**Background**

Flooring contractors tile large indoor areas such as halls, offices and flats. Lifting tiles and kneeling wear their crews out. They want a self-driving robot that spreads adhesive and lays floor tiles. One attendant brings tiles and adhesive.

**Goals**

- Lay square tiles of 600 and 800 mm, 8 to 10 mm thick and up to 20 kg. The arm's rated payload is 40 kg.
- Spread a ribbed bed under the whole tile, with ribs about 5 mm high. Press the tile level, with joint width and lippage within 1 mm.
- Carry 50 litres of adhesive and deliver 8 litres a minute.
- Travel at 0.25 m/s, and shift sideways from row to row.
- Work without a trailing cable for 4 hours a charge, at 48 V and a working power of 3 kW.

**Constraints**

- Pass a doorway 850 mm wide and 2,000 mm high, and stand in a hoist car 1,100 mm deep.
- Weigh no more than 700 kg empty.
- Climb site ramps of 8°, and keep its drive on screed that is uneven by 4 mm under one wheel.
- Work indoors among dust, wet adhesive and people. After a stop or a power cut no load may fall. Finger gaps follow ISO 13854, or the trap must switch the machine off.
- Adhesive sets within the shift, so everything it touches must be easy to reach and clean.
- Volume is 100 a year, in small lots. The maker is a sheet-metal and machining shop. It can afford drilling and welding jigs, but no press tools or moulds for single parts.

**Design reasoning**

## What a row of tiles demands

The robot backs away from its work: it spreads one tile's length of bed, then lays a tile on it in front. The worst load is 40 kg at full reach. With a gripper of about 27 kg, 67 kg hangs out there. A full hopper adds 1,000 N.

Row width and doorway keep the body under 800 mm; only the spreader is wider. A robot 924 x 818 mm needs a circle of 1,234 mm to turn on the spot, which a row doesn't offer, so it must also move sideways.

## Three choices that set the layout

| Question | Chosen | Rejected, and why |
|---|---|---|
| Carrying the tile | Mast lift with a horizontal folding arm | A six-axis arm holds 67 kg x 9.81 x 0.615 m = 404 N·m at its shoulder all the time. A portal around an 800 tile leaves 25 mm a side for its columns in the doorway. |
| Moving | Four steered wheels, two driven on a diagonal | Two driven wheels and castors can't shift sideways. |
| Uneven screed | Three fixed wheel modules, the fourth sprung | Four rigid wheels rock, and a driven one can lose its load. |

The mast stands at rear left and the electrical cabinet at rear right. The hopper lies between them and the spreader at the front. The battery slides in low between the axles.

## Keeping both driven wheels on the floor

The rear right module swings ±1.2° about a lengthwise axle, which gives ±4.5 mm at its wheel. Two springs, 54 mm long free and 41 mm fitted, press it down. They give 2 x 209 N x 321/213 = 630 N at the wheel, and the module's weight brings this to about 870 N. More would take grip from the driven wheels.

## Mast and boom

A 25 x 10 ball screw lifts the carriage 680 mm on two size 25 rails. Carriage, arm and gripper weigh about 125 kg, so with payload the screw needs 165 x 9.81 x 0.01/2π = 2.6 N·m to hold. A 5 N·m spring brake sits on the screw itself and holds if the belt breaks. The motor has its own brake.

- **Rail blocks:** (100 kg x 1.24 m + 65 kg x 0.45 m) x 9.81/(2 x 0.26 m) = 2.9 kN each.
- **Boom at the heel:** 100 kg x 9.81 x 1.04 m = 1,020 N·m. The two 4 mm sides, 181 mm high, have 43,700 mm³, so arm and payload give 23 MPa.

At the bottom the boom's heel is 16 mm above the hopper's rim. Its sole is therefore a switching bumper, and the rim steps away to leave 25 mm beside the carriage.

## What each axis needs

Arm figures assume a 40 kg, 800 mm tile.

| Axis | Needed | Rated |
|---|---|---|
| Travel | 700 kg on 8°: 956 N | 2 x 85 N·m/0.1 m = 1,700 N |
| Steering | 0.8 x 3,000 N x 11.5 mm = 28 N·m | 55 N·m |
| Lift | 165 kg: 1.6 kN | 3.6 kN |
| J1 | 35 kg·m² x 3.5 rad/s² = 123 N·m | 150 (reducer 206) |
| J2 | 11.9 x 5.2 = 62 N·m | 80 (reducer 118) |
| J3 | 5.6 x 4.2 = 24 N·m | 30 (reducer 63) |
| Press | 60 kg: 590 N | 800 N |
| Levelling | load 100 mm off centre: 392 x 100/145 = 270 N | 500 N |
| Spreader | half of 30 kg, adhesive included: 150 N | 800 N each |
| Pump | 0.1 l x 12 bar/2π = 19 N·m, plus stator friction | 85 N·m |
| Nozzle | hose drag, to be measured | 300 N |

The arm joints are hollow strain wave units, driven by belts from motors that lie in the boom and links. Cables run through their centres.

## Holding and levelling the tile

Four 165 mm cups stand within a 600 tile. If two diagonal cups carry all 40 kg, each needs 196 N/0.0156 m² = 12.6 kPa. A tank, non-return valves and a vent valve that opens only when powered keep the vacuum after a power cut.

A press cylinder with 150 mm stroke pushes through a gimbal, and two cylinders tilt the plate ±3.5°. Cameras find the edges, a laser receiver gives the height, and vibrators bed the tile.

Tiles can wait on the hopper's rim. With four 10 mm tiles left there, the lift must stop just short of 656 mm, and the press makes up the difference.

## Getting adhesive to the comb

A paddle auger feeds a progressing cavity pump. At 0.1 litre a turn and 93 rpm it displaces 9.3 l/min. The nozzle travels 430 mm across the spreader.

The comb's notches are 10 mm deep. Its blade lies 29° to the floor, so the ribs stand 4.9 mm high. With the side cover unscrewed, the pump draws out through a window in the left rail for cleaning.

## Materials and processes at 100 a year

| Pieces | Material | Process, and what it asks |
|---|---|---|
| Chassis, mast, boom | S235 plate and tube | Laser, saw, weld; rail seats milled after welding |
| Spreader slides | S355, 10 mm | Laser, drill |
| Boxes, doors, covers | DC01, 1.5 to 3 mm | Laser, bend; open corners at flanges |
| Hopper, spreader, nozzle | 304 | Laser, bend, saw, weld; no paint in the adhesive |
| Links, hubs, gripper plates | 6061-T6 | Mill, turn, laser; anodised |
| Steering gears, pinions | C45 | Turn, hob, harden teeth |
| Suspension springs | Spring steel | Coil, zinc plate |

None of these processes needs a press tool or a mould. Motors, reducers, guides, screws, cylinders, pump, cups, sensors and all electronics but one FR4 interface board are bought.

## Cables that survive the motion

An energy chain of 110 mm radius follows the lift. J1 has a slack loop, and J2 and J3 have slip rings. The mortar hose rolls in a loop under the front box.

Every brake is fed only from a 24 V rail that the safety relay cuts, so a stop closes them all.

## Building and servicing it

1. Weld and coat the frames.
2. Bolt on three wheel modules, hang the sprung one, and add the battery tunnel.
3. Stand the mast, then fit rails, screw, motor and brake.
4. Fit nozzle, front box, hopper, cabinet and spreader.
5. Hang the boom with its arm, then fit its lid, the side cover and the cabinet door. The battery goes in last.

Doors lift off, and the battery slides out to the left for charging.

## Check against the brief

The model that follows still lacks the tile catches and idler brakes named below, and a comb end that reaches a laid row; all three hold up its release, and so does the spreader's rib toe.

| Target | Verdict |
|---|---|
| Doorway, hoist | Met: 770 wide, 1,752 high, 924 long. With its 800 comb, and 9 mm a side for skirt, end wall and screw heads, the spreader is 818 wide. That leaves 16 mm a side in the doorway, and driving through is to be tested |
| 700 kg empty | Met: 600 kg |
| 40 kg payload | Drives meet it; J1's bearing must take about 500 N·m of tilt, to be tested. At full reach the tile's centre is 800 + 615 - 640 = 775 mm ahead of the front wheels' axis, and the margin against tipping has to be worked out |
| Laying 600 and 800 tiles | Reach met: an 800 tile lands 26 mm clear of the comb |
| Bed under the whole tile | Missed: at both sizes about 10 mm stays bare beside a laid row, where skirt and end wall keep the comb off; how its end reaches a laid row has to be worked out. The comb is 800 wide, since one of 730 would leave 35 mm a side bare under an 800 tile. Its outer 185 mm a side lie beyond the nozzle's travel, and how they fill is to be tested |
| Rib height | Met: 4.9 mm |
| Joints and lippage 1 mm | To be tested |
| 50 litres, 8 l/min | Volume met: about 56 to the brim. Flow is 9.3 l/min before the pump's slip, to be tested |
| 0.25 m/s, sideways | Met: 0.30 m/s, steering ±135° |
| 8° ramp | Force met; standing on a dusty or wet ramp missed, and grip to be tested. Empty and nose down, the driven wheels keep an estimated 2,500 N and need a friction of 0.33 to stand. Dusty or wet ramps may not give that, so both idlers need spring brakes too: with all four wheels held, tan 8° = 0.14 is enough, at the cost of leads into two more forks. The front left idler carries about 5,830 - 2,500 - 870 = 2,460 N, so its brake needs 0.14 x 2,460 N x 0.1 m = 34 N·m; how one fits into the 25 mm between the wheel's web and the fork has to be worked out |
| 4 mm unevenness | Met: 4.5 mm |
| 4 h at 48 V, 3 kW | Missed at a steady 3 kW: 5.04 kWh lasts 1.7 h. Four hours need an average under 1.26 kW, to be tested. At 3 kW they take 12 kWh, so a question to the buyer: may packs be changed twice, from a trolley? |
| No falling load | Missed for the tile; the lift meets it, with a 5 N·m brake against 2.6 N·m. The brakes' holding force on press, levelling and spreader has to be worked out, and vacuum holding time is to be tested. Vacuum leaks away in the end, so the gripper needs catches that hold the tile without power until it is just above the laid tiles, where they still have room to open. How they reach under both sizes of tile has to be worked out. They add weight at the wrist, and the last drop to the bed hangs on the vacuum alone |
| Finger gaps | Met at the rim; other traps to be assessed |
| Cleaning | To be tested: the hopper has a level shelf 72 mm long at its right end, and its rear step slopes only 31°, so both may hold adhesive. If they do, they must be made steeper |
| Dust, wet adhesive, people | Not shown yet. The box doors have seals and the cabinet filter fans, but the boom's vents are open, so its protection has to be settled. A rear scanner, a lidar and two stop buttons are drawn; whether they guard people on every side, within the stopping distance, has to be worked out |

Trade-offs, of which the first two are still to be put to the buyer and the third stays open:

- Beside a laid row the robot runs off centre, by 818/2 - 300 = 109 mm with 600 tiles and 818/2 - 400 = 9 mm with 800, and surplus bed must be scraped off.
- A last row of whole tiles between laid tiles and a wall, 600 or 800 wide, is too narrow for the spreader, and is left to the crew.
- The spreader has no breakaway. The controller limits the wheels' pull to 600 N, yet one rib toe may see about 255 MPa if the comb snags beside it. That is above the yield of 304, so before release the toe needs a stronger section or the spreader a breakaway, and then a test.
- With J3 turned 36 to 72° from its parked place, the plate must stay level until the press is 25 mm out.

design.py (build123d, millimetres) builds the pieces and their assembly, and ends with product, the parts list, where each made piece names the folder of its shop programs. Part 1 of 8:

FILE: design.py
"""Floor-tile laying robot: four steered wheels, adhesive pump and comb spreader, lift mast, SCARA arm and levelling suction gripper.

x = 0 is the rear face and the robot faces -x; its left side is -y. A pair of numbers is a span from one face to the other.
Pieces that occur once are drawn from the datum of their unit (chassis, wheel module, link, gripper), the others about their own axis.
"""

import math
from collections import namedtuple
from functools import partial

from build123d import *


# ---------------------------------------------------------------- sheet and standard sizes
SKIN, WALL, PANEL, THICK = 1.5, 2, 3, 4  # light covers; boxes, doors and hopper; guards; brackets and panels that are tapped M4
PITCH = {3: 0.5, 4: 0.7, 5: 0.8, 6: 1, 8: 1.25, 10: 1.5, 12: 1.75}
CLEARANCE = {3: 3.4, 4: 4.5, 5: 5.5, 6: 6.6, 8: 9, 10: 11, 12: 13.5}
CAP_HEAD = {3: 5.5, 4: 7, 5: 8.5, 6: 10, 8: 13, 10: 16}
HEX_KEY = {3: 2.5, 4: 3, 5: 4, 6: 5, 8: 6, 10: 8}
STANDARD = {"Cap": "ISO4762", "Button": "ISO7380", "Hexagon": "ISO4017", "Countersunk": "ISO10642", "Set": "ISO4026"}
SLIP = 0.05  # a spigot is so much smaller than its bore
LEAD_IN, KEY_PLAY, EDGE_BREAK = 0.5, 0.03, 0.3
PULLEY_PLAY, KEYWAY_PLAY, KEYWAY_ROOM = 0.04, 0.07, 0.3  # in a pulley's bore; DIN 6885: beside an h9 key in a D10 keyway (0.03 to 0.11), and over the key's back
TAKE_UP = 3  # a motor slides so far each way to set its belt

# ---------------------------------------------------------------- chassis and wheel modules
HALF_WIDTH = 375
SIDE_RAIL = (367, 373)
RAIL_FRONT_TOP, RAIL_STEP_X = 366, -490
DECK_FRONT, DECK = -765, (315, 325)
WHEEL_X, WHEEL_Y = (-122, -640), 235
WHEEL_D, WHEEL_WIDTH, AXLE_Z, AXLE_THREAD = 200, 56, 100, 20
MODULE_HALF, MODULE_Y, MODULE_Z = 120, (-131, 229), (262, 274)
CROSS_THICK = 12
CROSS_OFFSET = MODULE_HALF - CROSS_THICK / 2
MODULE_SCREW_Y = (-110, 40, 190)
SLEW_BORE, SLEW_PITCH, SLEW_D, SLEW_Z = 80, 124, 165, (240, 262)
SLEW_CIRCLES = (97, 148)
GEAR_MODULE, GEAR_TEETH, PINION_TEETH, BACKLASH = 3, 68, 32, 0.15
GEAR_Z = (280, 296)
STEER_OFFSET = GEAR_MODULE * (GEAR_TEETH + PINION_TEETH) / 2
CROWN_D, CROWN_Z = 160, (226, 238)
CHEEK_Y, CHEEK_HALF = (30, 40), 66
CHEEK_SLOT = (32, 150, 60, 22)  # off centre, height, length, width
DRIVE_CASE_Y, DRIVE_CAP = (-70, -40), (82, -100)
WHEEL_CABLE_D = 50
WELD_PLAY = 1.5  # between welded and coated parts that slide into each other
TUNNEL_X, TUNNEL_Y, TUNNEL_Z = (WHEEL_X[1] + MODULE_HALF + WELD_PLAY, WHEEL_X[0] - MODULE_HALF - WELD_PLAY), (-357, 237), (60, 312)
TUNNEL_SHEET, BATTERY_DOOR_TOP, DOOR_NOTCH = 2.5, 294, (30, 17)
DROP_SENSOR_AT, DROP_SENSOR_D, DROP_SENSOR_LONG = (-98, -115), 22, 40  # on the front left module
EDGE_SENSOR_AT, EDGE_SENSOR_Z, EDGE_SENSOR_HOLE = ((90, -115), (-90, -75)), (254, 288), 12.5  # behind the skirt at the other three corners: on a module plate, and on the swing plate
BATTERY_HALF, BATTERY_TOP, BATTERY_PLAY, BATTERY_OUT = 124, 285, 0.5, 400  # the stop catches the pack so far out
WEB_X, WEB_TOP = (-585, -185), 520  # the left rail bridges the battery's door behind the side cover
SWING_HALF, SWING_EDGE, SWING_AT, SWING_ANGLE = 106.5, -129, (22, 292), 1.2  # the rear right module swings about a lengthwise axle
SWING_AXLE_D, SWING_BUSH, SWING_LUG = 16, (18, 24, 1), 12  # bush: outside, flange and its thickness
SWING_SPRING_AT, SWING_SPRING, SWING_FREE, SWING_COILS, SWING_TRAVEL = (78, -108), (38, 4), 54, 4, 7  # outside and wire; 870 N on the idler, which leaves the driven wheels their grip on a ramp
GUARD_X, GUARD_HALF, GUARD_BOTTOM = (-80, -15), 98, 82
GUARD_WINDOW = ((-44, 28), (220, 248))
SCANNER_X, SCANNER_Y, SCANNER_Z = (-56, -19), (-48, 32), (214, 252)  # looks back through the guard's window
SKIRT_Z, SKIRT_SLOT = (260, 290), (26, 9, 45)  # length, width, pitch

# ---------------------------------------------------------------- mast
MAST_Y, MAST_TOP = -230, (1700, 1712)
UPRIGHT_X, UPRIGHT_OFFSET, TUBE_WIDE, TUBE_WALL = (-62, -2), 80, 40, 3
FOOT_X, FOOT_HALF, FOOT_Z = (-172, -2), 135, (DECK[1], 337)
RUNG_Z, TIE_Z, TIE_X = (910, 1202, 1494), (850, 1145, 1635), -32
RAIL_PLATE_X, RAIL_PLATE_HALF = (-72, -62), 123
MAST_FRONT = -138
LIFT_STROKE = 680
LIFT_RAIL_OFFSET, LIFT_RAIL_Z, LIFT_BLOCK_Z = 65, 1138, (1360, 1620)
SCREW_X, SCREW_D, SCREW_LEAD, SCREW_THREAD_Z = -106, 25, 10, (580, 1660)
LIFT_PLATE_Z, LIFT_BELT_Z = (528, 540), 494
BRAKE_PLATE_Z, BRAKE_D, BRAKE_LONG, BRAKE_SHAFT_D, BRAKE_HUB_Z = (474, 484), 64, 40, 15, (452, 473.5)  # holds the screw itself, whatever becomes of the belt
CARRIER_INSIDE, CARRIER_OUTSIDE, CARRIER_R = (50, 21), (64, 28), 110  # energy chain: width and height, and a bend of 7.9 diameters of its thickest cable
CARRIER_Y, CARRIER_Z, CARRIER_LEVEL, CARRIER_END = -66, (1240, 1570), 16, (68, 40, 30)  # it stands as an arch on its two ends; its middle over their feet; their size
RAIL_SEAT_X, RAIL_SEAT_HALF, RAIL_SEAT_Z, RAIL_SEAT_R = RAIL_PLATE_X[0] + 2, 17, (578, 1698), 9  # milled after welding
BAR_X, BAR_Y, BAR_Z, EAR_Y = (-132, -110), (41, 110), (1305, 1675), (94, 110)
NUT_BRACKET_Z = (1290, BAR_Z[0])
BUFFER_D, BUFFER_LONG, BUFFER_AT = 20, 25, (-122, MAST_Y + 75)
STRIP_X, STRIP_TAB_Z = (-140, -96), (640, 945, 1350, 1670)
LIMIT_Y, LIMIT_Z, LIMIT_HIGH, SMALL_HOLE = -215, (780, 1580), 18, 14
M12_SOCKET, M12_PLUG_D, M12_TAIL = (20, 28), 14.5, (40, 36)  # angled plug, IEC 61076-2-101; over the sensor's foot: its thread, and its tail's level and reach
COVER_TOP, COVER_STEP, COVER_FRONT = 701, (-179, 612), -588

# ---------------------------------------------------------------- cabinet and boxes
CABINET_Y, CABINET_TOP = (32, HALF_WIDTH), 1662
CABINET_LOW_X, CABINET_HIGH_X, CABINET_STEP_Z = -175, -268, 1075
CABINET_PANEL_X, CABINET_PLATE_X, CABINET_FLOOR = (-132, -128), (-251, -247), (DECK[1], 329)
DOOR_DEPTH, DOOR_GAP, LOCK_INSET = 16, 1, 70
DOOR_MIDDLE = 204
RECESS_Y, RECESS_Z, RECESS_DEPTH = (108, 300), (1031, 1230), 45
VENT_Z, VENT_SIZE, CABINET_LOCK_Z = (757, 1432), 120, (553, 1432)
SIDE_GLAND_X, SIDE_GLAND_Z = -68, (920, 970, 1020, 1070)
LOW_GLAND_X, LOW_GLAND_Y = -215, (85, 145, 205, 265)
LIDAR_AT, CAP_X, CAP_Z, CAP_FOOT_Y = (-100, 288), (-190, -20), (1709, 1709 + THICK), (220, 305)
FRONT_BOX_X, FRONT_BOX_Y, FRONT_BOX_Z = (-901, -628), (-228, 296), (430, 698)
FRONT_BOX_SLOPE = (-776, 550)  # where the slope leaves the top, and meets the back
FRONT_LEG_X, FRONT_LEG_THICK, FRONT_PANEL_X, FRONT_GROMMET_Y, FRONT_DRIVER_Z = (-732, -688), 6, (-775, -771), (-120, 0, 250), 597
DRIVER_SIZE, COMPUTER_SIZE, CONVERTER_SIZE = (42, 140, 95), (130, 200, 66), (100, 160, 48)
RELAY_SIZE, CONTACTOR_SIZE, FUSE_SIZE, ISOLATOR_SIZE = (45, 90, 80), (110, 90, 66), (50, 90, 44), (70, 90, 66)
CHOPPER_SIZE, BRANCH_FUSE_SIZE = (50, 90, 80), (36, 90, 66)
SOCKET_DEPTH, SOCKET_LEVEL, SOCKET_ROW = 6, 22, 9

# ---------------------------------------------------------------- boom and arm
BOOM_X, BOOM_HALF, BOOM_Z, BOOM_SHEET = (-905, -162), 118, (1565, 1746), 4
BOOM_BACK_X, BOOM_BACK_BOTTOM, BOOM_FLOOR = (-162, -150), 1270, (1565, 1575)
HEEL_X, HEEL_Z, HEEL_RADIUS = -268, 1437, 35
BUMPER_HIGH, FINGER_GAP = 30, 25  # the heel's sole is a switching cushion; no steel of the carriage comes nearer to the hopper's rim than this gap (ISO 13854)
CARRIAGE_RIB_X = BOOM_BACK_X[0] - 8
LID_TOP, LID_DEPTH = 1750, 18
DRIVER_BOX_X, DRIVER_BOX_Y, DRIVER_BOX_Z = (-905, -320), (MAST_Y + BOOM_HALF, 56), (1571, 1747)
BOX_ENTRY_X = -394  # the chain's cables come up through the box's floor
J1_X, UPPER_LENGTH, FORE_LENGTH = -800, 320, 295
J1_PARKED, J2_PARKED = -8.5, 78.5  # degrees from rearward, and from straight
TRAY_FLOOR, TRAY_HIGH, TRAY_WALL, LINK_LID = 10, 90, 12, 12
Link = namedtuple("Link", "length ends halves bottom skirt_z")  # ends along it, half widths there, underside, span of its covers
UPPER = Link(UPPER_LENGTH, (-64, 404), (67, 86), 1425, (1421, 1527))
FORE = Link(FORE_LENGTH, (-74, 368), (86, 67), 1302, (1298, 1406))
SHROUD_TOP, SHROUD_END = 1554, 228
NOSE_LEG, SERVICE_D = 18, 102
DUCT_U, DUCT_HALF, DUCT_WALL, DUCT_HIGH, DUCT_ENTRY = (-240, 44), 50, 12, 10, (-190, 76, 30)  # cables cross the belt on top of the lid; from the far joint; entry: middle, length, width

# ---------------------------------------------------------------- gripper, from the wrist's axis
TOP_PLATE_Z, TOP_PLATE_R, TOP_ARM_HALF, TOP_BORE = (1274, 1286), 108, 26, 44
WRIST_D, WRIST_CIRCLE, WRIST_RECESS, WRIST_PIN_D = 100, 80, 50, 8  # ISO 9409-1-80-6-M8
PLATE_Z, CUP_AT, CUP_D, CUP_BOTTOM = (824, 834), (146, 172), 165, 809
CUP_PORT = 62
LUG_HIGH, LUG_THICK, LUG_R, LUG_HOLES, LUG_HALF = 30, 10, 18, 26, 33
PIVOT_D, PIVOT_LONG, PIVOT_BEARING, PIVOT_SPACER = 10, 16, (26, 8), 4  # shoulder screw; size 6000 ball bearing
PIVOT_SEAT = PIVOT_BEARING[0] - 0.02  # N7
GIMBAL_Z, CROSS_HALF = PLATE_Z[1] + LUG_HIGH, 23
LEVEL_ARM, LEVEL_PIVOT_Z, TANG_HALF = 145, TOP_PLATE_Z[0] - LUG_HIGH, 6
PRESS_STROKE, PRESS_FLANGE_Z, TILT = 150, (1229, 1239), 3.5
ROD_INSIDE, CUP_SINK, TILE_TOP = PRESS_STROKE + 80, 2, 12.5  # drawn-in rods; the cup's face over its lip; a 10 tile on its pressed bed
POST_X, POST_Y, POST, POST_TOP = -208, 157, 20, 1190
CAMERA_PLATE_Z, CAMERA_AT, LIGHT_PLATE_Z = (POST_TOP + POST, POST_TOP + POST + 6), (-240, 240), (1165, 1170)
CAMERA_HALF, CAMERA_CHEEK = 14.5, 8
TANK_X, TANK_HALF, TANK_HIGH, TILT_SENSOR_AT = (-126, -82), 80, 75, (98, -28)
LOOP_Z = 1000  # leads between wrist and suction plate hang in loops that roll with the press

# ---------------------------------------------------------------- hopper, pump, nozzle and spreader
HOPPER_X, HOPPER_Y, HOPPER_TOP = (-735, -200), (-228, 371), 711
TROUGH_Y, TROUGH_TOP, TROUGH_R = (-60, 299), 455, 58
PUMP_X, PUMP_Z, PUMP_PLATE = -422, 393, 8
AUGER_D, AUGER_BODY_D, AUGER_SHAFT_D, PADDLES, PADDLE_PITCH, PADDLE_ANGLE = 100, 30, 25, 7, 40, 18
CHAIN_PITCH, CHAIN_ROLLER, CHAIN_PLATE, CHAIN_LINKS, SPROCKET_TEETH = 15.875, 10.16, 14.7, 36, 16  # ISO 606 10B-1
SPROCKET_Y, SPROCKET_HUB, AUGER_PIN_D = (340, 349), (60, 370), 8  # teeth; hub and its end
CARTRIDGE_D, CARTRIDGE_NOSE, SLEEVE_D, SEAL_D, SEAL_WIDE = 70, 10, 30, 47, 7  # the auger's end bearing
CHAIN_GUARD_X, CHAIN_GUARD_Z = (-475, -204), (292, 452)
DRAIN_AT, DRAIN_D, DRAIN_END = (PUMP_X, 278), 25, 245
FRAME_TUBE, LEG_PAD, FRONT_LEG_AT, LEG_HOLE_Z = 20, 6, -590, (360, 460, 560)
TRAVERSE_X, TRAVERSE_HALF, TRAVERSE_TOP, NOZZLE_REACH = (-800, -752), 322, 380, 215
NOZZLE_AT, PIPE_D, PIPE_WALL, PIPE_BEND, PIPE_Z = (-868, -78), 28, 2, 56, (240, 402)
PIPE_END_X, NOZZLE_SLIDER_X = -802, -812
HOSE_END_LONG, HOSE_END_ANGLE, HOSE_END_BEND = 28, 45, 19  # the hose end is an elbow that points into the loop
OUTLET_AT, HOSE_D, HOSE_LOOP = (-516, -196), (19, 28), (-704, 124)  # the hose rolls in a loop under the front box, on three diameters' radius or more
GUIDE_X, GUIDE_Y, GUIDE_HALF, GUIDE_Z = (-777, -765), 350, 23, (200, 425)
SHELF_Z, SPREADER_ROD_X, SPREADER_STROKE = (413, 425), -832, 100
SLIDE_X, SLIDE_Z, SLIDE_BLOCK_Z, SPREADER_PIVOT_Z = (-817, -807), (195, 378), 340, 215
SPREADER_SHOULDER, THRUST_WASHER = 12, 1.5
DOUBLER_THICK, BOSS_SPIGOT_D, SPREADER_RIBS, SPREADER_RIB_PITCH = 6, 24, 6, 120  # each pivot stands in a doubler between an end and a rib
SPREADER_X, SPREADER_HALF, SPREADER_Z = (-905, -831, -787), 405, (116, 182, 255)  # the comb between its skirts is 800 wide
SPREADER_LIP_X, COMB_TIP_Z, COMB_LAP, COMB_PITCH, COMB_NOTCH, COMB_CORNER = -888, 92, 34, 16, (8, 10), 1
RECEIVER_X, RECEIVER_Z, RECEIVER_WINDOW = -868, 322, (5, 85)  # at work, all three windows see one laser plane, 300 to 316 over the screed

ADD, CUT, KEEP = Mode.ADD, Mode.SUBTRACT, Mode.INTERSECT
WAY = {"+x": (1, 0, 0), "-x": (-1, 0, 0), "+y": (0, 1, 0), "-y": (0, -1, 0), "+z": (0, 0, 1), "-z": (0, 0, -1)}
HERE = Location()


# ================================================================ features
def about(middle, half):
    return middle - half, middle + half


def middle(span):
    return (span[0] + span[1]) / 2


def flip(span):
    return -span[1], -span[0]


def grid(us, vs):
    return [(u, v) for u in us for v in vs]


def ring(d, count, start=0):
    return [(d / 2 * math.cos(a), d / 2 * math.sin(a)) for a in (math.radians(start + 360 * k / count) for k in range(count))]


def on_face(way, at, u=0, v=0):
    """The place on a face that looks along way; u and v are the other two coordinates, in the order x, y, z."""
    origin = {"x": (at, u, v), "y": (u, at, v), "z": (u, v, at)}[way[1]]
    return Plane(origin, x_dir=WAY[{"+x": "+y", "-x": "-y", "+y": "-x"}.get(way, "+x")], z_dir=WAY[way]).location


def across(axis, at):
    return {"x": Plane.YZ.offset(at), "y": Plane.XZ.offset(-at), "z": Plane.XY.offset(at)}[axis]


def block(xs, ys, zs, mode=ADD):
    with Locations((middle(xs), middle(ys), middle(zs))):
        Box(abs(xs[1] - xs[0]), abs(ys[1] - ys[0]), abs(zs[1] - zs[0]), mode=mode)


def rounds(axis, span, d, *centres, mode=ADD):
    with Locations(*[on_face("+" + axis, middle(span), *centre) for centre in centres or [(0, 0)]]):
        Cylinder(d / 2, abs(span[1] - span[0]), mode=mode)


def holes(axis, span, d, *centres):
    rounds(axis, span, d, *centres, mode=CUT)


def prism(axis, span, corners, mode=ADD):
    """Extrudes an outline along an axis; a corner's third number is its radius."""
    with BuildSketch(across(axis, span[0])) as section:
        Polygon(*[corner[:2] for corner in corners], align=None)
        for u, v, radius in (corner for corner in corners if len(corner) == 3 and corner[2]):
            fillet(section.vertices().sort_by_distance((u, v, 0))[0], radius)
    extrude(section.sketch, amount=span[1] - span[0], dir=WAY["+" + axis], mode=mode)


def rectangle(us, vs, radius=0):
    return [(us[0], vs[0], radius), (us[1], vs[0], radius), (us[1], vs[1], radius), (us[0], vs[1], radius)]


def slots(axis, span, length, width, *centres, turn=0, mode=CUT):
    with BuildSketch(across(axis, span[0])) as section:
        with Locations(*centres):
            SlotOverall(length, width, rotation=turn)
    extrude(section.sketch, amount=span[1] - span[0], dir=WAY["+" + axis], mode=mode)


def turned(corners, mode=ADD):
    """Revolves a half section of (diameter, z) about z; a corner's third number is its chamfer."""
    with BuildSketch(Plane.XZ) as section:
        Polygon(*[(corner[0] / 2, corner[1]) for corner in corners], align=None)
        for d, z, size in (corner for corner in corners if len(corner) == 3):
            chamfer(section.vertices().sort_by_distance((d / 2, z, 0))[0], size)
    revolve(section.sketch, Axis.Z, mode=mode)


def faces_of(line, thickness):
    """Both faces of sheet that is bent along a line, with the metal on the line's left. A corner's third number is its inside radius, else one thickness."""
    points = [Vector(*corner[:2]) for corner in line]
    ways = [(b - a).normalized() for a, b in zip(points, points[1:])]
    near, far = [], []
    for corner, point, before, after in zip(line, points, [ways[0], *ways], [*ways, ways[-1]]):
        mitre = (before + after).rotate(Axis.Z, 90) * (thickness / (1 + before.dot(after)))
        inside, turn = corner[2] if len(corner) == 3 else thickness, before.cross(after).Z
        radii = (0, 0) if abs(turn) < 1e-6 else (inside + thickness, inside) if turn > 0 else (inside, inside + thickness)
        near.append((point.X, point.Y, radii[0]))
        far.append((point.X + mitre.X, point.Y + mitre.Y, radii[1]))
    return near, far


def folded(axis, span, line, thickness):
    near, far = faces_of(line, thickness)
    prism(axis, span, near + far[::-1])


def brushed(piece, open_holes=False):
    """A sheet piece that is too large to tumble, with its cut edges broken on both sides. Round holes that a screw or fitting covers stay square."""
    with BuildPart() as sheet:
        add(piece)
        largest, beside, cut = sheet.faces().sort_by(SortBy.AREA, reverse=True), {}, []
        for face in largest:
            for edge in face.edges():
                beside.setdefault(edge, []).append(face)
        sides = [largest[0], next(face for face in largest if face.normal_at().dot(largest[0].normal_at()) < -0.999)]
        for side in sides:
            for edge in side.edges():
                other = next(face for face in beside[edge] if face != side)
                if side.normal_at(edge @ 0.5).dot(other.normal_at(edge @ 0.5)) < 0.5:
                    cut += [edge] if open_holes or not edge.is_closed else []
                elif other not in sides:  # a bend, or the flange beyond it
                    sides.append(other)
        chamfer(cut, EDGE_BREAK)
    return sheet.part


def pan(us, vs, depth, thickness, place):
    """A pan with four flanges and open corners; its outer face lies on place, the flanges behind it."""
    inset = 2 * thickness + 0.5
    with BuildPart() as shape:
        for axis, (a, b), (c, d) in (("y", us, vs), ("x", vs, us)):
            folded(axis, (c + inset, d - inset), [(b, -depth), (b, 0), (a, 0), (a, -depth)], thickness)
    with Locations(place):
        add(shape.part)


def tube(axis, span, centre, wide, high, wall):
    for inset, mode in ((0, ADD), (wall, CUT)):
        prism(axis, span, rectangle(about(centre[0], wide / 2 - inset), about(centre[1], high / 2 - inset), 2 * wall - inset), mode)


def bored_at(places, d, depth):
    with Locations(*places):
        Cylinder(d / 2, depth, align=(Align.CENTER, Align.CENTER, Align.MAX), mode=CUT)


def spur_teeth(teeth, span):
    """Involute teeth of 20 degrees, with a tooth on +x."""
    pitch_r = GEAR_MODULE * teeth / 2
    base_r, root_r, tip_r = pitch_r * math.cos(math.radians(20)), pitch_r - 1.25 * GEAR_MODULE, pitch_r + GEAR_MODULE

    def roll(r):
        pressure = math.acos(min(base_r / r, 1))
        return math.tan(pressure) - pressure

    def flank(r, tooth, side):
        angle = 2 * math.pi * tooth / teeth + side * ((math.pi * GEAR_MODULE / 2 - BACKLASH) / (2 * pitch_r) + roll(pitch_r) - roll(r))
        return r * math.cos(angle), r * math.sin(angle), span[0]

    edges = []
    for tooth in range(teeth):
        rising, falling = ([flank(r, tooth, side) for r in (root_r, pitch_r, tip_r)] for side in (-1, 1))
        edges += [Edge.make_three_point_arc(*rising), Edge.make_line(rising[2], falling[2]), Edge.make_three_point_arc(*falling[::-1]), Edge.make_line(falling[0], flank(root_r, tooth + 1, -1))]
    extrude(Face(Wire(edges)), amount=span[1] - span[0], dir=WAY["+z"])


class Screws:
    """The like screws of one joint. Their heads bear at the level "at" and look along way; they pass grip before their thread. The pattern stands once in each frame.

    All are set in medium thread lock, which also seals those that pass a wall of the hopper.
    """

    fitted = {}

    def __init__(self, kind, d, length, way, at, spots, grip, frames=(HERE,)):
        self.d, self.length, self.grip, self.frames = d, length, grip, list(frames)
        self.piece = f"{kind} screw M{d}x{length}"
        self.places = [on_face(way, at, *spot) for spot in spots]
        copies = Screws.fitted.setdefault(self.piece, [])
        self.first = len(copies) + 1
        copies += [frame * place for frame in self.frames for place in self.places]

    def cut(self, section, frames):
        with BuildPart() as tool:
            turned([(0, section[0][1]), *section, *([(0, section[-1][1])] if section[-1][0] else [])])
        with Locations(*[frame * place for frame in frames or [HERE] for place in self.places]):
            add(tool.part, mode=CUT)

    def clear(self, *frames):
        self.cut([(CLEARANCE[self.d], 0.01), (CLEARANCE[self.d], -self.grip - 0.01)], frames)

    def slotted(self, *frames, travel=TAKE_UP):
        with BuildPart() as tool:
            slots("z", (-self.grip - 0.01, 0.01), CLEARANCE[self.d] + 2 * travel, CLEARANCE[self.d], (0, 0), mode=ADD)
        with Locations(*[frame * place for frame in frames or [HERE] for place in self.places]):
            add(tool.part, mode=CUT)

    def sink(self, depth, *frames):
        wide, hole = CAP_HEAD[self.d] + 1, CLEARANCE[self.d]
        self.cut([(wide, depth), (wide, 0), (hole, 0), (hole, -self.grip - 0.01)], frames)

    def through(self, thickness, *frames):
        self.cut([(self.d, 0.01 - self.grip), (self.d, -self.grip - thickness - 0.01)], frames)

    def blind(self, *frames):
        pitch = PITCH[self.d]
        core, floor = round(self.d - pitch, 1), -self.length - 3.5 * pitch
        self.cut([(self.d, 0.01 - self.grip), (self.d, -self.length - 1.5 * pitch), (core, -self.length - 1.5 * pitch), (core, floor), (0, floor - 0.3 * core)], frames)

    def threads(self, *frames, deep=None):
        ends = (self.grip, self.grip + deep if deep else self.length + 1.5 * PITCH[self.d])
        return [thread(self.d, *[(frame * place * Pos(0, 0, -end)).position for end in ends]) for frame in frames or [HERE] for place in self.places]

    def names(self, *copies):
        count = len(self.places)
        return [f"{self.piece}-{self.first + copy * count + k}" for copy in copies or range(len(self.frames)) for k in range(count)]

    def step(self, *copies, travel=None):
        way = Plane(self.frames[copies[0] if copies else 0] * self.places[0]).z_dir
        return {"put": self.names(*copies), "from": xyz(way), "travel": travel or self.length + 1}

    def singly(self, *copies, travel=None, then=None):
        steps = [self.step(copy, travel=travel) | {"put": [name]} for copy in copies or range(len(self.frames)) for name in self.names(copy)]
        return [{"put": step["put"], "path": [xyz(Vector(*step["from"]) * step["travel"]), list(then)]} for step in steps] if then else steps


def xyz(vector):
    return [round(value, 4) for value in vector]


def thread(d, start, end, male=False, pitch=None):
    return {"male": male, "d": d, "pitch": pitch or PITCH[d], "from": xyz(start), "to": xyz(end)}


def make_screw(piece):
    kind, _, size = piece.split()
    d, length = map(int, size[1:].split("x"))
    top, key = {"Cap": (d, HEX_KEY.get(d)), "Button": (0.55 * d, HEX_KEY.get(d - 1, 5)), "Hexagon": (0.625 * d, 0), "Countersunk": (0, HEX_KEY.get(d - 2)), "Set": (0, d / 2)}[kind]
    with BuildPart() as screw:
        shank = [(d, -length, 0.1 * d), (0, -length), (0, top)]
        if kind == "Cap":
            turned([*shank, (CAP_HEAD[d], top, 0.1 * d), (CAP_HEAD[d], 0), (d, 0)])
        elif kind == "Button":
            turned([*shank, (0.8 * d, top), (1.5 * d, 0.35 * d), (1.9 * d, 0.1 * d), (1.9 * d, 0), (d, 0)])
        elif kind == "Countersunk":
            turned([*shank, (2.24 * d, 0), (d, -0.62 * d)])
        else:
            turned([*shank, (d, top)])
        if kind == "Hexagon":
            prism("z", (0, top), ring(1.5 * d / math.cos(math.pi / 6), 6))
        else:
            prism("z", (top - 0.45 * d, top), ring(key / math.cos(math.pi / 6), 6), CUT)
    return screw.part


def screws(piece):
    screw = make_screw(piece)
    return [place * screw for place in Screws.fitted[piece]]


# ================================================================ drive parts that several axes share
Servo = namedtuple("Servo", "flange gearbox motor pilot nose circle shaft reach")  # square flange; lengths; pilot and its length; bolt circle; shaft and its length
STEER_SERVO = Servo(60, 80, 96, 40, 3, 52, 14, 46)
LIFT_SERVO = Servo(80, 130, 150, 60, 3, 70, 20, 46)
PUMP_SERVO = Servo(80, 115, 150, 60, 32, 70, 25, 63)
KEY = {14: (5, 2), 15: (5, 2), 17: (5, 2), 19: (6, 2.5), 20: (6, 2.5), 25: (8, 3)}  # DIN 6885: width, and height above the shaft


def keyed(d, span, play=0.0, mode=ADD):
    """A shaft's section with its key on +x."""
    wide, high = KEY[d]
    rounds("z", span, d + play, mode=mode)
    block((0, d / 2 + high + play), about(0, (wide + play) / 2), span, mode)


def servo_case(servo, mount):
    """Planetary gearbox and servo motor behind z = 0, the shaft along +z."""
    half, back = servo.flange / 2, -servo.gearbox - servo.motor
    with BuildPart() as case:
        rounds("z", (-servo.gearbox, 0), servo.flange)
        rounds("z", (0, servo.nose), servo.pilot - SLIP)
        prism("z", (-servo.gearbox - 8, -servo.gearbox + 25), rectangle(about(0, half), about(0, half), 6))
        prism("z", (back + 22, -servo.gearbox), rectangle(about(0, half), about(0, half), 14))
        rounds("z", (back, back + 22), servo.flange - 6)  # encoder
        block((half - 4, half + 12), (-11, 11), (back + 24, back + 46))  # plug
        holes("z", (-20, servo.nose), servo.shaft + 0.1)
        mount.blind()
    return case.part


def servo_shaft(servo, seat):
    with BuildPart() as shaft:
        rounds("z", (-19.9, servo.reach), servo.shaft)
        keyed(servo.shaft, (servo.reach - seat, servo.reach))
    return shaft.part


class Belt:
    """An HTD belt stage: one pulley on the origin, the motor's on +x, the lower flanges on z = 0."""

    def __init__(self, pitch, width, teeth, driven, driver, hanging=False):
        self.pitch, self.width, self.teeth, self.counts, self.hanging = pitch, width, teeth, (driven, driver), hanging
        self.radii = [count * pitch / (2 * math.pi) for count in self.counts]
        self.high, self.land, self.depth = width + 3, 0.1 * pitch, 0.42 * pitch
        free = teeth * pitch - math.pi * sum(self.radii)
        self.centres = (free + math.sqrt(free**2 - 8 * (self.radii[0] - self.radii[1]) ** 2)) / 4
        self.lean = math.asin((self.radii[0] - self.radii[1]) / self.centres)
        self.run = self.centres * math.cos(self.lean)

    def point(self, s, out):
        """The point s along the loop, clockwise from the top of the first pulley, and out from the pitch line."""
        (r1, r2), lean = self.radii, self.lean
        wrap = r2 * (math.pi - 2 * lean)
        if s < self.run:
            return (r1 + out) * math.sin(lean) + s * math.cos(lean), (r1 + out) * math.cos(lean) - s * math.sin(lean)
        if s < self.run + wrap:
            angle = math.pi / 2 - lean - (s - self.run) / r2
            return self.centres + (r2 + out) * math.cos(angle), (r2 + out) * math.sin(angle)
        if s < 2 * self.run + wrap:
            x, y = self.point(2 * self.run + wrap - s - 1e-9, out)
            return x, -y
        angle = lean - math.pi / 2 - (s - 2 * self.run - wrap) / r1
        return (r1 + out) * math.cos(angle), (r1 + out) * math.sin(angle)

    def tooth(self, grown):
        return [(side * (half * self.pitch + grown), -self.land - deep) for side, half, deep in ((-1, 0.3, 0), (-1, 0.14, self.depth - 0.2 + grown), (1, 0.14, self.depth - 0.2 + grown), (1, 0.3, 0))]

    def belt(self):
        back, z = 0.23 * self.pitch, 1.5
        (r1, r2), top = [r + back for r in self.radii], [self.point(s, back) for s in (0, self.run)]
        inside = [(*self.point((k + 0.5) * self.pitch + along, out), z) for k in range(self.teeth) for along, out in self.tooth(0)]
        with BuildPart() as belt:
            with BuildLine(Plane.XY.offset(z)) as loop:
                Line(*top)
                ThreePointArc(top[1], (self.centres + r2, 0), (top[1][0], -top[1][1]))
                Line((top[1][0], -top[1][1]), (top[0][0], -top[0][1]))
                ThreePointArc((top[0][0], -top[0][1]), (-r1, 0), top[0])
            extrude(Face(loop.wire(), [Wire.make_polygon(inside)]), amount=self.width, dir=WAY["+z"])
        return belt.part

    def toothed(self, which):
        """The rim and flanges of a pulley, with its grooves under the belt's teeth. The motor's has no flange at the shaft's end, where the belt slides on."""
        r, count = self.radii[which], self.counts[which]
        start = math.pi / 2 - self.lean - (self.pitch / 2 - which * self.run) / r
        rim = [((r + out) * math.cos(a), (r + out) * math.sin(a)) for k in range(count) for along, out in self.tooth(0.2) for a in [start + (k * self.pitch + along) / r]]
        flanges = ((0, 1), (self.high - 1, self.high))
        prism("z", (0, self.high), rim)
        for span in [flanges[self.hanging]] if which else flanges:
            rounds("z", span, round(2 * r + self.pitch * 0.8))

    def pulley(self, which, bore, set_screw):
        wide, high = KEY[bore]
        with BuildPart() as pulley:
            self.toothed(which)
            holes("z", (0, self.high), bore + PULLEY_PLAY)
            block((0, bore / 2 + high + KEYWAY_ROOM), about(0, (wide + KEYWAY_PLAY) / 2), (0, self.high), CUT)
            holes("x", (0, self.radii[which] + 1), set_screw.d, (0, self.high / 2))
        return pulley.part

    def set_screw(self, bore, frames):
        """Bears on the key."""
        return Screws("Set", 5, 8, "+x", bore / 2 + KEY[bore][1] + 8, [(0, self.high / 2)], 0, frames)

    def set_thread(self, which, bore):
        return [thread(5, (self.radii[which] - 3, 0, self.high / 2), (bore / 2 + KEY[bore][1] + KEYWAY_ROOM, 0, self.high / 2))]


Guide = namedtuple("Guide", "wide high waist screw head sink total gap block_wide block_long steel_long holes")  # profile rail and block
GUIDE_25 = Guide(23, 22, 16.6, 6, 11, 9, 40, 5.5, 48, 84, 58, (35, 35))
GUIDE_20 = Guide(20, 17.5, 14.5, 5, 9.5, 8.5, 30, 4.6, 44, 77.5, 50.5, (32, 36))
GUIDE_PITCH = 60


def guide_section(guide, span, play, mode=ADD):
    w, n, h = guide.wide / 2 + play, guide.waist / 2 + play, guide.high
    side = [(w, -play), (w, 0.45 * h), (n, 0.58 * h), (n, 0.68 * h), (w, 0.8 * h), (w, h + play)]
    prism("y", span, side + [(-u, v) for u, v in side[::-1]], mode)


def guide_rail(guide, length, fixing):
    with BuildPart() as rail:
        guide_section(guide, about(0, length / 2), 0)
        fixing.sink(guide.sink)
    return rail.part


def guide_block(guide, fixing):
    with BuildPart() as runner:
        block(about(0, guide.block_wide / 2), about(0, guide.steel_long / 2), (guide.gap, guide.total))
        block(about(0, guide.block_wide / 2 - 0.7), about(0, guide.block_long / 2), (guide.gap, guide.total - 1.5))  # end caps and wipers
        guide_section(guide, about(0, guide.block_long / 2), 0.15, CUT)
        fixing.through(fixing.length - fixing.grip + 1)
    return runner.part


def dowel(d, length):
    with BuildPart() as pin:
        turned([(0, 0), (d, 0, 0.1 * d), (d, length, 0.1 * d), (0, length)])
    return pin.part


def dowel_hole(d, deep):
    with BuildPart() as tool:
        turned([(0, 0), (d, 0), (d, -deep), (0, -deep - 0.3 * d)])
    return tool.part


def shoulder_screw(length):  # ISO 7379, 10 x M8
    with BuildPart() as screw:
        turned([(0, -13), (8, -13, 0.8), (8, 0), (PIVOT_D - 0.02, 0), (PIVOT_D - 0.02, length), (16, length), (16, length + 7, 0.8), (0, length + 7)])
        prism("z", (length + 3, length + 7), ring(5.8, 6), CUT)
    return screw.part


def ball_track(race_d, wide, play):
    """The row of balls, drawn as a ridge on the inner ring."""
    ridge, edge = race_d + round(0.4 * wide) + play, wide / 4 - play
    return [(race_d + play, edge), (ridge, edge), (ridge, wide - edge), (race_d + play, wide - edge)]


def outer_ring(race_d, outside, wide):
    with BuildPart() as race:
        turned([(race_d + 0.06, 0), (outside, 0, wide / 20), (outside, wide, wide / 20), (race_d + 0.06, wide), *ball_track(race_d, wide, 0.06)[::-1]])
    return race.part


def inner_ring(bore, race_d, wide):
    with BuildPart() as race:
        turned([(bore, 0, wide / 20), (race_d, 0), *ball_track(race_d, wide, 0), (race_d, wide), (bore, wide, wide / 20)])
    return race.part


def shoulder_seats(*places):
    with BuildPart() as tool:
        turned([(0, 0.01), (8, 0.01), (8, -15), (6.8, -15), (6.8, -17.5), (0, -19.5)])
    with Locations(*places):
        add(tool.part, mode=CUT)


# ================================================================ wheel modules: origin under the steering axis, outboard is -y
MODULES = [Pos(WHEEL_X[axle], side * WHEEL_Y) * Rot(0, 0, 90 + 90 * side) for axle, side in ((0, -1), (1, 1), (1, -1), (0, 1))]
DRIVEN, IDLERS = MODULES[:2], MODULES[2:]  # driven at rear left and front right
MODULE_NAMES = ["rear left", "front right", "front left", "rear right"]
STEER_MOTOR = Pos(0, STEER_OFFSET, MODULE_Z[0])
PINION_TURN = Rot(0, 0, 180 / PINION_TEETH)
MODULE_THICK = MODULE_Z[1] - MODULE_Z[0]

MODULE_SCREWS = Screws("Cap", 6, 25, "-z", MODULE_Z[0], grid(about(0, CROSS_OFFSET), MODULE_SCREW_Y), MODULE_THICK, MODULES[:3])
SLEW_SCREWS = Screws("Cap", 5, 25, "-z", SLEW_Z[0] + 6, ring(SLEW_CIRCLES[1], 10), SLEW_Z[1] - SLEW_Z[0] - 6, MODULES)
GEAR_SCREWS = Screws("Cap", 5, 65, "+z", GEAR_Z[1], ring(SLEW_CIRCLES[0], 10), GEAR_Z[1] - SLEW_Z[0], MODULES)
STEER_SCREWS = Screws("Cap", 5, 20, "+z", MODULE_THICK, ring(STEER_SERVO.circle, 4, 45), MODULE_THICK, [m * STEER_MOTOR for m in MODULES])
PINION_HUB, SPIGOT_LONG = (GEAR_Z[1], GEAR_Z[1] + 12), 6
PINION_SET = Screws("Set", 5, 8, "+x", STEER_SERVO.shaft / 2 + KEY[STEER_SERVO.shaft][1] + 8, [(0, middle(PINION_HUB) - MODULE_Z[0])], 0, [m * STEER_MOTOR * PINION_TURN for m in MODULES])
AXLE_INNER = Screws("Hexagon", 12, 25, "+y", CHEEK_Y[1], [(0, AXLE_Z)], CHEEK_Y[1] - CHEEK_Y[0], MODULES)
AXLE_OUTER = Screws("Hexagon", 12, 25, "-y", -CHEEK_Y[1], [(0, AXLE_Z)], CHEEK_Y[1] - CHEEK_Y[0], IDLERS)
DRIVE_SCREWS = Screws("Cap", 8, 30, "-y", DRIVE_CASE_Y[0] + 9, [(-45, 204), (-10, 204), (25, 204)], 21, DRIVEN)
GUARD_X_SCREW, GUARD_Y_SCREW = -36, (-70, -25)
GUARD_SCREWS = Screws("Button", 5, 12, "-z", MODULE_Z[0] - PANEL, grid([GUARD_X_SCREW], GUARD_Y_SCREW), PANEL)
MODULE_NOTCH_X = 60
DROP_SENSOR = MODULES[2] * on_face("-z", MODULE_Z[0], *DROP_SENSOR_AT)
AXLE_PLAY = 0.15  # between an axle's end and the fork's cheek

# Three modules carry the robot like a tripod, so that both driven wheels keep their load on uneven screed; the fourth is sprung, and follows the floor 4.5 up and down.
SWING = MODULES[3]
SWING_AXIS = on_face("+x", WHEEL_X[0], *SWING_AT)
SWING_LUGS = [SWING_AXIS * Rot(0, turn, 0) * Pos(0, 0, SWING_HALF) for turn in (0, 180)]
SWING_POSTS = [SWING * Pos(side * SWING_SPRING_AT[0], SWING_SPRING_AT[1]) for side in (-1, 1)]
EDGE_MODULES = (0, 1, 3)
EDGE_SENSORS = [MODULES[k] * Pos(*EDGE_SENSOR_AT[MODULES[k] is SWING]) for k in EDGE_MODULES]
EDGE_NUTS = [sensor * on_face(way, z) for sensor in EDGE_SENSORS for way, z in zip(("-z", "+z"), MODULE_Z)]
POST_END_Z, POST_WASHER = MODULE_Z[0] - SWING_TRAVEL, 2
SWING_SCREWS = Screws("Cap", 8, 70, "-z", POST_END_Z - POST_WASHER, [(0, 0)], DECK[0] - POST_END_Z + POST_WASHER, SWING_POSTS)
SWING_SETS = Screws("Set", 5, 8, "-z", SWING_AT[1] - SWING_AXLE_D / 2 - 8, [(0, SWING_AT[0])], 0, [Pos(x, 0) for x in about(WHEEL_X[0], CROSS_OFFSET)])


def module_seats():
    holes("z", MODULE_Z, SLEW_PITCH + 4)
    holes("z", MODULE_Z, STEER_SERVO.pilot, (0, STEER_OFFSET))
    holes("z", MODULE_Z, 36, *grid(about(0, MODULE_NOTCH_X), [MODULE_Y[1]]))  # cable notches
    SLEW_SCREWS.through(MODULE_THICK)
    STEER_SCREWS.clear(STEER_MOTOR)


def make_module_plate():
    with BuildPart() as plate:
        prism("z", MODULE_Z, rectangle(about(0, MODULE_HALF), MODULE_Y, 5))
        module_seats()
        MODULE_SCREWS.clear()
        GUARD_SCREWS.through(MODULE_THICK, MODULES[0].inverse())
        holes("z", MODULE_Z, 6, DROP_SENSOR_AT)
        holes("z", MODULE_Z, EDGE_SENSOR_HOLE, EDGE_SENSOR_AT[0])
    return plate.part


def make_drop_sensor():  # looks down ahead of the wheel for the floor's edge
    with BuildPart() as sensor:
        turned([(0, -10), (6, -10, 0.6), (6, 0), (DROP_SENSOR_D, 0), (DROP_SENSOR_D, DROP_SENSOR_LONG, 1), (16, DROP_SENSOR_LONG), (16, DROP_SENSOR_LONG - 1), (0, DROP_SENSOR_LONG - 1)])
    return sensor.part


def make_edge_sensor():  # its beam meets the floor 75 or more ahead of the wheel, backing or crabbing; the robot stops in 50
    low, top = EDGE_SENSOR_Z
    with BuildPart() as sensor:
        turned([(0, low), (12, low, LEAD_IN), (12, top, LEAD_IN), (0, top)])
    return sensor.part


def make_sensor_nut():
    with BuildPart() as nut:
        prism("z", (0, 6), ring(18 / math.cos(math.pi / 6), 6))
        holes("z", (0, 6), 12)
    return nut.part


def make_swing_plate():
    with BuildPart() as plate:
        prism("z", MODULE_Z, rectangle(about(0, SWING_HALF), (SWING_EDGE, MODULE_Y[1]), 5))
        module_seats()
        holes("z", MODULE_Z, 17, *grid(about(0, SWING_SPRING_AT[0]), [SWING_SPRING_AT[1]]))
        holes("z", MODULE_Z, EDGE_SENSOR_HOLE, EDGE_SENSOR_AT[1])
    return plate.part


def make_swing_lug():
    zs, foot = (-SWING_LUG, 0), MODULE_Z[1] - SWING_AT[1]
    with BuildPart() as lug:
        prism("z", zs, [(-11, foot), (11, foot), (15, 0), (-15, 0)])
        rounds("z", zs, 30)
        holes("z", zs, SWING_BUSH[0])
    return lug.part


def make_swing_bush():
    outside, flange, thick = SWING_BUSH
    with BuildPart() as bush:
        turned([(SWING_AXLE_D + SLIP, thick - SWING_LUG), (outside, thick - SWING_LUG, 0.3), (outside, 0), (flange, 0), (flange, thick), (SWING_AXLE_D + SLIP, thick)])
    return bush.part


def make_swing_axle():
    half = MODULE_HALF - 1
    with BuildPart() as axle:
        turned([(0, -half), (SWING_AXLE_D - 0.02, -half, 1), (SWING_AXLE_D - 0.02, half, 1), (0, half)])
    return axle.part


def make_spring_post():  # its shoulder and its washer end the swing
    shoulder = MODULE_Z[1] + SWING_TRAVEL
    with BuildPart() as post:
        turned([(CLEARANCE[8], POST_END_Z), (14, POST_END_Z, LEAD_IN), (14, shoulder), (28, shoulder), (28, DECK[0], LEAD_IN), (CLEARANCE[8], DECK[0])])
    return post.part


def washer(bore, outside, zs):
    with BuildPart() as disc:
        turned([(bore, zs[0]), (outside, zs[0]), (outside, zs[1]), (bore, zs[1])])
    return disc.part


def make_post_washer():
    return washer(8.4, 24, (POST_END_Z - POST_WASHER, POST_END_Z))


def make_swing_spring():  # drawn as the tube that it fills
    outside, wire = SWING_SPRING
    return washer(outside - 2 * wire, outside, (0, DECK[0] - MODULE_Z[1]))


def make_slewing_outer_ring():
    with BuildPart() as race:
        turned([(SLEW_PITCH + 0.2, SLEW_Z[0]), (SLEW_D, SLEW_Z[0], 1), (SLEW_D, SLEW_Z[1], 1), (SLEW_PITCH + 0.2, SLEW_Z[1])])
        SLEW_SCREWS.sink(6)
    return race.part


def make_slewing_inner_ring():
    with BuildPart() as race:
        turned([(SLEW_BORE, SLEW_Z[0], 1), (SLEW_PITCH, SLEW_Z[0]), (SLEW_PITCH, SLEW_Z[1]), (SLEW_BORE, SLEW_Z[1], 1)])
        GEAR_SCREWS.clear()
    return race.part


def make_steering_gear():
    spigot, hub = SLEW_BORE - SLIP, SLEW_PITCH - 8
    with BuildPart() as gear:
        spur_teeth(GEAR_TEETH, GEAR_Z)
        turned([(0, SLEW_Z[1] - SPIGOT_LONG), (spigot, SLEW_Z[1] - SPIGOT_LONG, LEAD_IN), (spigot, SLEW_Z[1]), (hub, SLEW_Z[1]), (hub, GEAR_Z[0]), (0, GEAR_Z[0])])
        holes("z", (SLEW_Z[0], GEAR_Z[1]), WHEEL_CABLE_D)
        GEAR_SCREWS.clear()
    return gear.part


def make_steering_pinion():
    low, top = GEAR_Z[0] - MODULE_Z[0], PINION_HUB[1] - MODULE_Z[0]
    with BuildPart() as pinion:
        spur_teeth(PINION_TEETH, (low, GEAR_Z[1] - MODULE_Z[0]))
        rounds("z", (low, top), 36)
        keyed(STEER_SERVO.shaft, (low, top), KEY_PLAY, CUT)
        holes("x", (0, 20), PINION_SET.d, (0, middle(PINION_HUB) - MODULE_Z[0]))
    return pinion.part


def make_steering_motor():
    return servo_case(STEER_SERVO, STEER_SCREWS)


def make_steering_motor_shaft():
    return servo_shaft(STEER_SERVO, PINION_HUB[1] - GEAR_Z[0])


def make_fork_crown():
    spigot, boss, top = SLEW_BORE - SLIP, SLEW_PITCH - 8, SLEW_Z[0] + SPIGOT_LONG
    with BuildPart() as crown:
        turned([(WHEEL_CABLE_D, CROWN_Z[0]), (CROWN_D, CROWN_Z[0], 1), (CROWN_D, CROWN_Z[1], 1), (boss, CROWN_Z[1]), (boss, SLEW_Z[0]), (spigot, SLEW_Z[0]), (spigot, top, LEAD_IN), (WHEEL_CABLE_D, top)])
        GEAR_SCREWS.through(SLEW_Z[0] - CROWN_Z[0])
    return crown.part

def make_fork_cheek():
    off, level, length, width = CHEEK_SLOT
    with BuildPart() as cheek:
        block(about(0, CHEEK_HALF), CHEEK_Y, (AXLE_Z, CROWN_Z[0]))
        rounds("y", CHEEK_Y, 2 * CHEEK_HALF, (0, AXLE_Z))
        slots("y", CHEEK_Y, length, width, (-off, level), (off, level), turn=90)
        AXLE_INNER.clear()
    return cheek.part


def make_drive_cheek():
    ys = (-CHEEK_Y[1], -CHEEK_Y[0])
    with BuildPart() as cheek:
        prism("y", ys, [(-CHEEK_HALF, CROWN_Z[0]), (-CHEEK_HALF, 182, 6), (CHEEK_HALF, 182, 6), (CHEEK_HALF, CROWN_Z[0])])
        slots("y", ys, 36, 14, (48, CROWN_Z[0]), turn=90)  # the drive's cable
        DRIVE_SCREWS.through(CHEEK_Y[1] - CHEEK_Y[0])
    return cheek.part


def tyre(bore):
    """A wheel about the z axis."""
    half = WHEEL_WIDTH / 2
    turned([(bore, -half), (WHEEL_D, -half, 5), (WHEEL_D, half, 5), (bore, half)])


WHEEL_PLACE = on_face("+y", 0, 0, AXLE_Z)


def make_idler_wheel():
    with BuildPart() as wheel:
        tyre(47)
        for side in (-1, 1):
            turned([(57, side * 30), (60, side * 5), (142, side * 5), (148, side * 30)], CUT)
    return wheel.part


def make_idler_bearings():
    with BuildPart() as bearings:
        half = CHEEK_Y[0] - AXLE_PLAY
        turned([(20, -half), (28, -half), (28, -28), (46.9, -28), (46.9, -14), (28, -14), (28, 14), (46.9, 14), (46.9, 28), (28, 28), (28, half), (20, half)])
    return bearings.part


def make_idler_axle():
    with BuildPart() as axle:
        half, d = CHEEK_Y[0] - AXLE_PLAY, AXLE_INNER.d
        turned([(d, -half), (20 - SLIP, -half, LEAD_IN), (20 - SLIP, half, LEAD_IN), (d, half), (d, half - AXLE_THREAD), (10.2, half - AXLE_THREAD), (10.2, AXLE_THREAD - half), (d, AXLE_THREAD - half)])
    return axle.part


def make_drive_wheel():
    with BuildPart() as wheel:
        tyre(140.2)
        for side in (-1, 1):
            turned([(160, side * 30), (160, side * 25), (170, side * 25), (170, side * 30)], CUT)
    return wheel.part


def make_wheel_drive():
    cap_d, cap_y = DRIVE_CAP
    with BuildPart() as case:
        prism("y", DRIVE_CASE_Y, [(-90, 180, 10), (-86, 66, 25), (-30, 26, 45), (40, 34, 45), (68, 95, 50), (42, 180, 8)])
        prism("y", (DRIVE_CASE_Y[0] + 3, DRIVE_CASE_Y[1]), [(-82, 178), (40, 178), (40, 222, 6), (-55, 222, 10)])
        rounds("y", (cap_y, DRIVE_CASE_Y[0]), cap_d, (0, AXLE_Z))  # brake and encoder
        chamfer(case.edges().filter_by(GeomType.CIRCLE).sort_by(Axis.Y)[0], 3)
        rounds("y", (DRIVE_CASE_Y[1], WHEEL_WIDTH / 2 - 2), 140, (0, AXLE_Z))  # motor and planetary gears
        rounds("y", (0, CHEEK_Y[0] - AXLE_PLAY), 40, (0, AXLE_Z))
        holes("y", (DRIVE_CASE_Y[0], DRIVE_CASE_Y[0] + 6), 12, (-76, 165), (-66, 78), (-8, 44), (48, 70), (44, 140))
        holes("y", (cap_y, cap_y + 3), 5, *[(u, AXLE_Z + v) for u, v in ring(cap_d - 16, 4, 45)])
        DRIVE_SCREWS.sink(9)
        AXLE_INNER.blind()
    return case.part


# ================================================================ chassis
CROSS_X = [x + side * CROSS_OFFSET for x in WHEEL_X for side in (1, -1)]
TUNNEL_BARS = [Pos(middle(TUNNEL_X), y) for y in (-200, 200)]
TUNNEL_INSIDE = (TUNNEL_X[1] - TUNNEL_X[0]) / 2 - TUNNEL_SHEET
TUNNEL_SCREWS = Screws("Cap", 6, 25, "+z", DECK[1], grid((-120, 120), [0]), DECK[1] - DECK[0], TUNNEL_BARS)
BATTERY_GUIDES = [Pos(middle(TUNNEL_X), y, 100) * Rot(0, turn, 0) for y, turn in grid((TUNNEL_Y[0] + 2, TUNNEL_Y[1] - 92), (0, 180))]
PLUNGER_NUT, PLUNGER_PULL, PLUNGER_THREAD = 13, 8, 26
PLUNGER = on_face("-x", TUNNEL_X[0] - PLUNGER_NUT, -335, 160)
BATTERY_PLUG, PLUG_HALF, PLUG_END = (-310, 180), (30, 16), TUNNEL_Y[1] + 18
PLUG_SCREWS = Screws("Button", 4, 10, "-y", TUNNEL_Y[1], grid(about(BATTERY_PLUG[0], 46), about(BATTERY_PLUG[1], 18)), TUNNEL_SHEET)
REAR_COVER_LOW = Screws("Button", 4, 8, "+x", 0, grid((-341, -119, 3), [middle(DECK)]), WALL)
REAR_COVER_HIGH = Screws("Button", 4, 8, "+x", 0, [(-341, 595), (-119, 595), (3, 563)], WALL)
SIDE_COVER_SCREWS = Screws("Button", 4, 8, "-y", -HALF_WIDTH, [(-503, 360), (-503, 330), (-742, 300), (-742, 330), (-712, 300), (-699, 311), (-620, 311), (-620, 299), (-199, 298), (-105, 298)], WALL)
DECK_CABLE_AT = [(WHEEL_X[0] - MODULE_NOTCH_X, 0), (WHEEL_X[1] + MODULE_NOTCH_X, 0), (BATTERY_PLUG[0], 268)]
RAIL_NOTCH_X, RAIL_NOTCH = (-735, -701, -226, -158, -60, -28), 20
SCANNER_SCREWS = Screws("Button", 4, 10, "-z", SCANNER_Z[0] - THICK, grid([SCANNER_X[0] + 8], about(middle(SCANNER_Y), 32)), THICK)


def make_deck():  # closed over the battery, under the wet pump
    thick = DECK[1] - DECK[0]
    with BuildPart() as deck:
        block((DECK_FRONT, -WALL), about(0, SIDE_RAIL[0]), DECK)
        holes("z", DECK, WHEEL_CABLE_D, *[(m.position.X, m.position.Y) for m in DRIVEN], *DECK_CABLE_AT)
        holes("z", DECK, DRAIN_D + 9, DRAIN_AT)
        for pattern in (MAST_SCREWS, CABINET_SCREWS, TRAVERSE_SCREWS, LEG_SCREWS, FRONT_BOX_SCREWS, SWING_SCREWS):
            pattern.through(thick, *pattern.frames)
        TUNNEL_SCREWS.clear(*TUNNEL_BARS)
        REAR_COVER_LOW.blind()
    return deck.part


def cross_bar():
    block(about(0, CROSS_THICK / 2), about(0, SIDE_RAIL[0]), (MODULE_Z[1], DECK[0]))
    MODULE_SCREWS.blind(Pos(CROSS_OFFSET, -WHEEL_Y))


def make_cross_member():
    with BuildPart() as member:
        cross_bar()
        MODULE_SCREWS.blind(Pos(CROSS_OFFSET, WHEEL_Y) * Rot(0, 0, 180))
    return member.part


def make_swing_member():
    with BuildPart() as member:
        cross_bar()
        holes("x", about(0, CROSS_THICK / 2), SWING_AXLE_D, SWING_AT)
        holes("z", (MODULE_Z[1], SWING_AT[1]), SWING_SETS.d, (0, SWING_AT[0]))
    return member.part


def side_rail(ys, notch):
    prism("y", ys, [(-WALL, SKIRT_Z[1]), (-5, SKIRT_Z[1]), (-5, DECK[1]), (RAIL_STEP_X + 20, DECK[1]), (RAIL_STEP_X, RAIL_FRONT_TOP, 5), (DECK_FRONT, RAIL_FRONT_TOP), (DECK_FRONT, MODULE_Z[0]), *notch, (-WALL, MODULE_Z[0])])
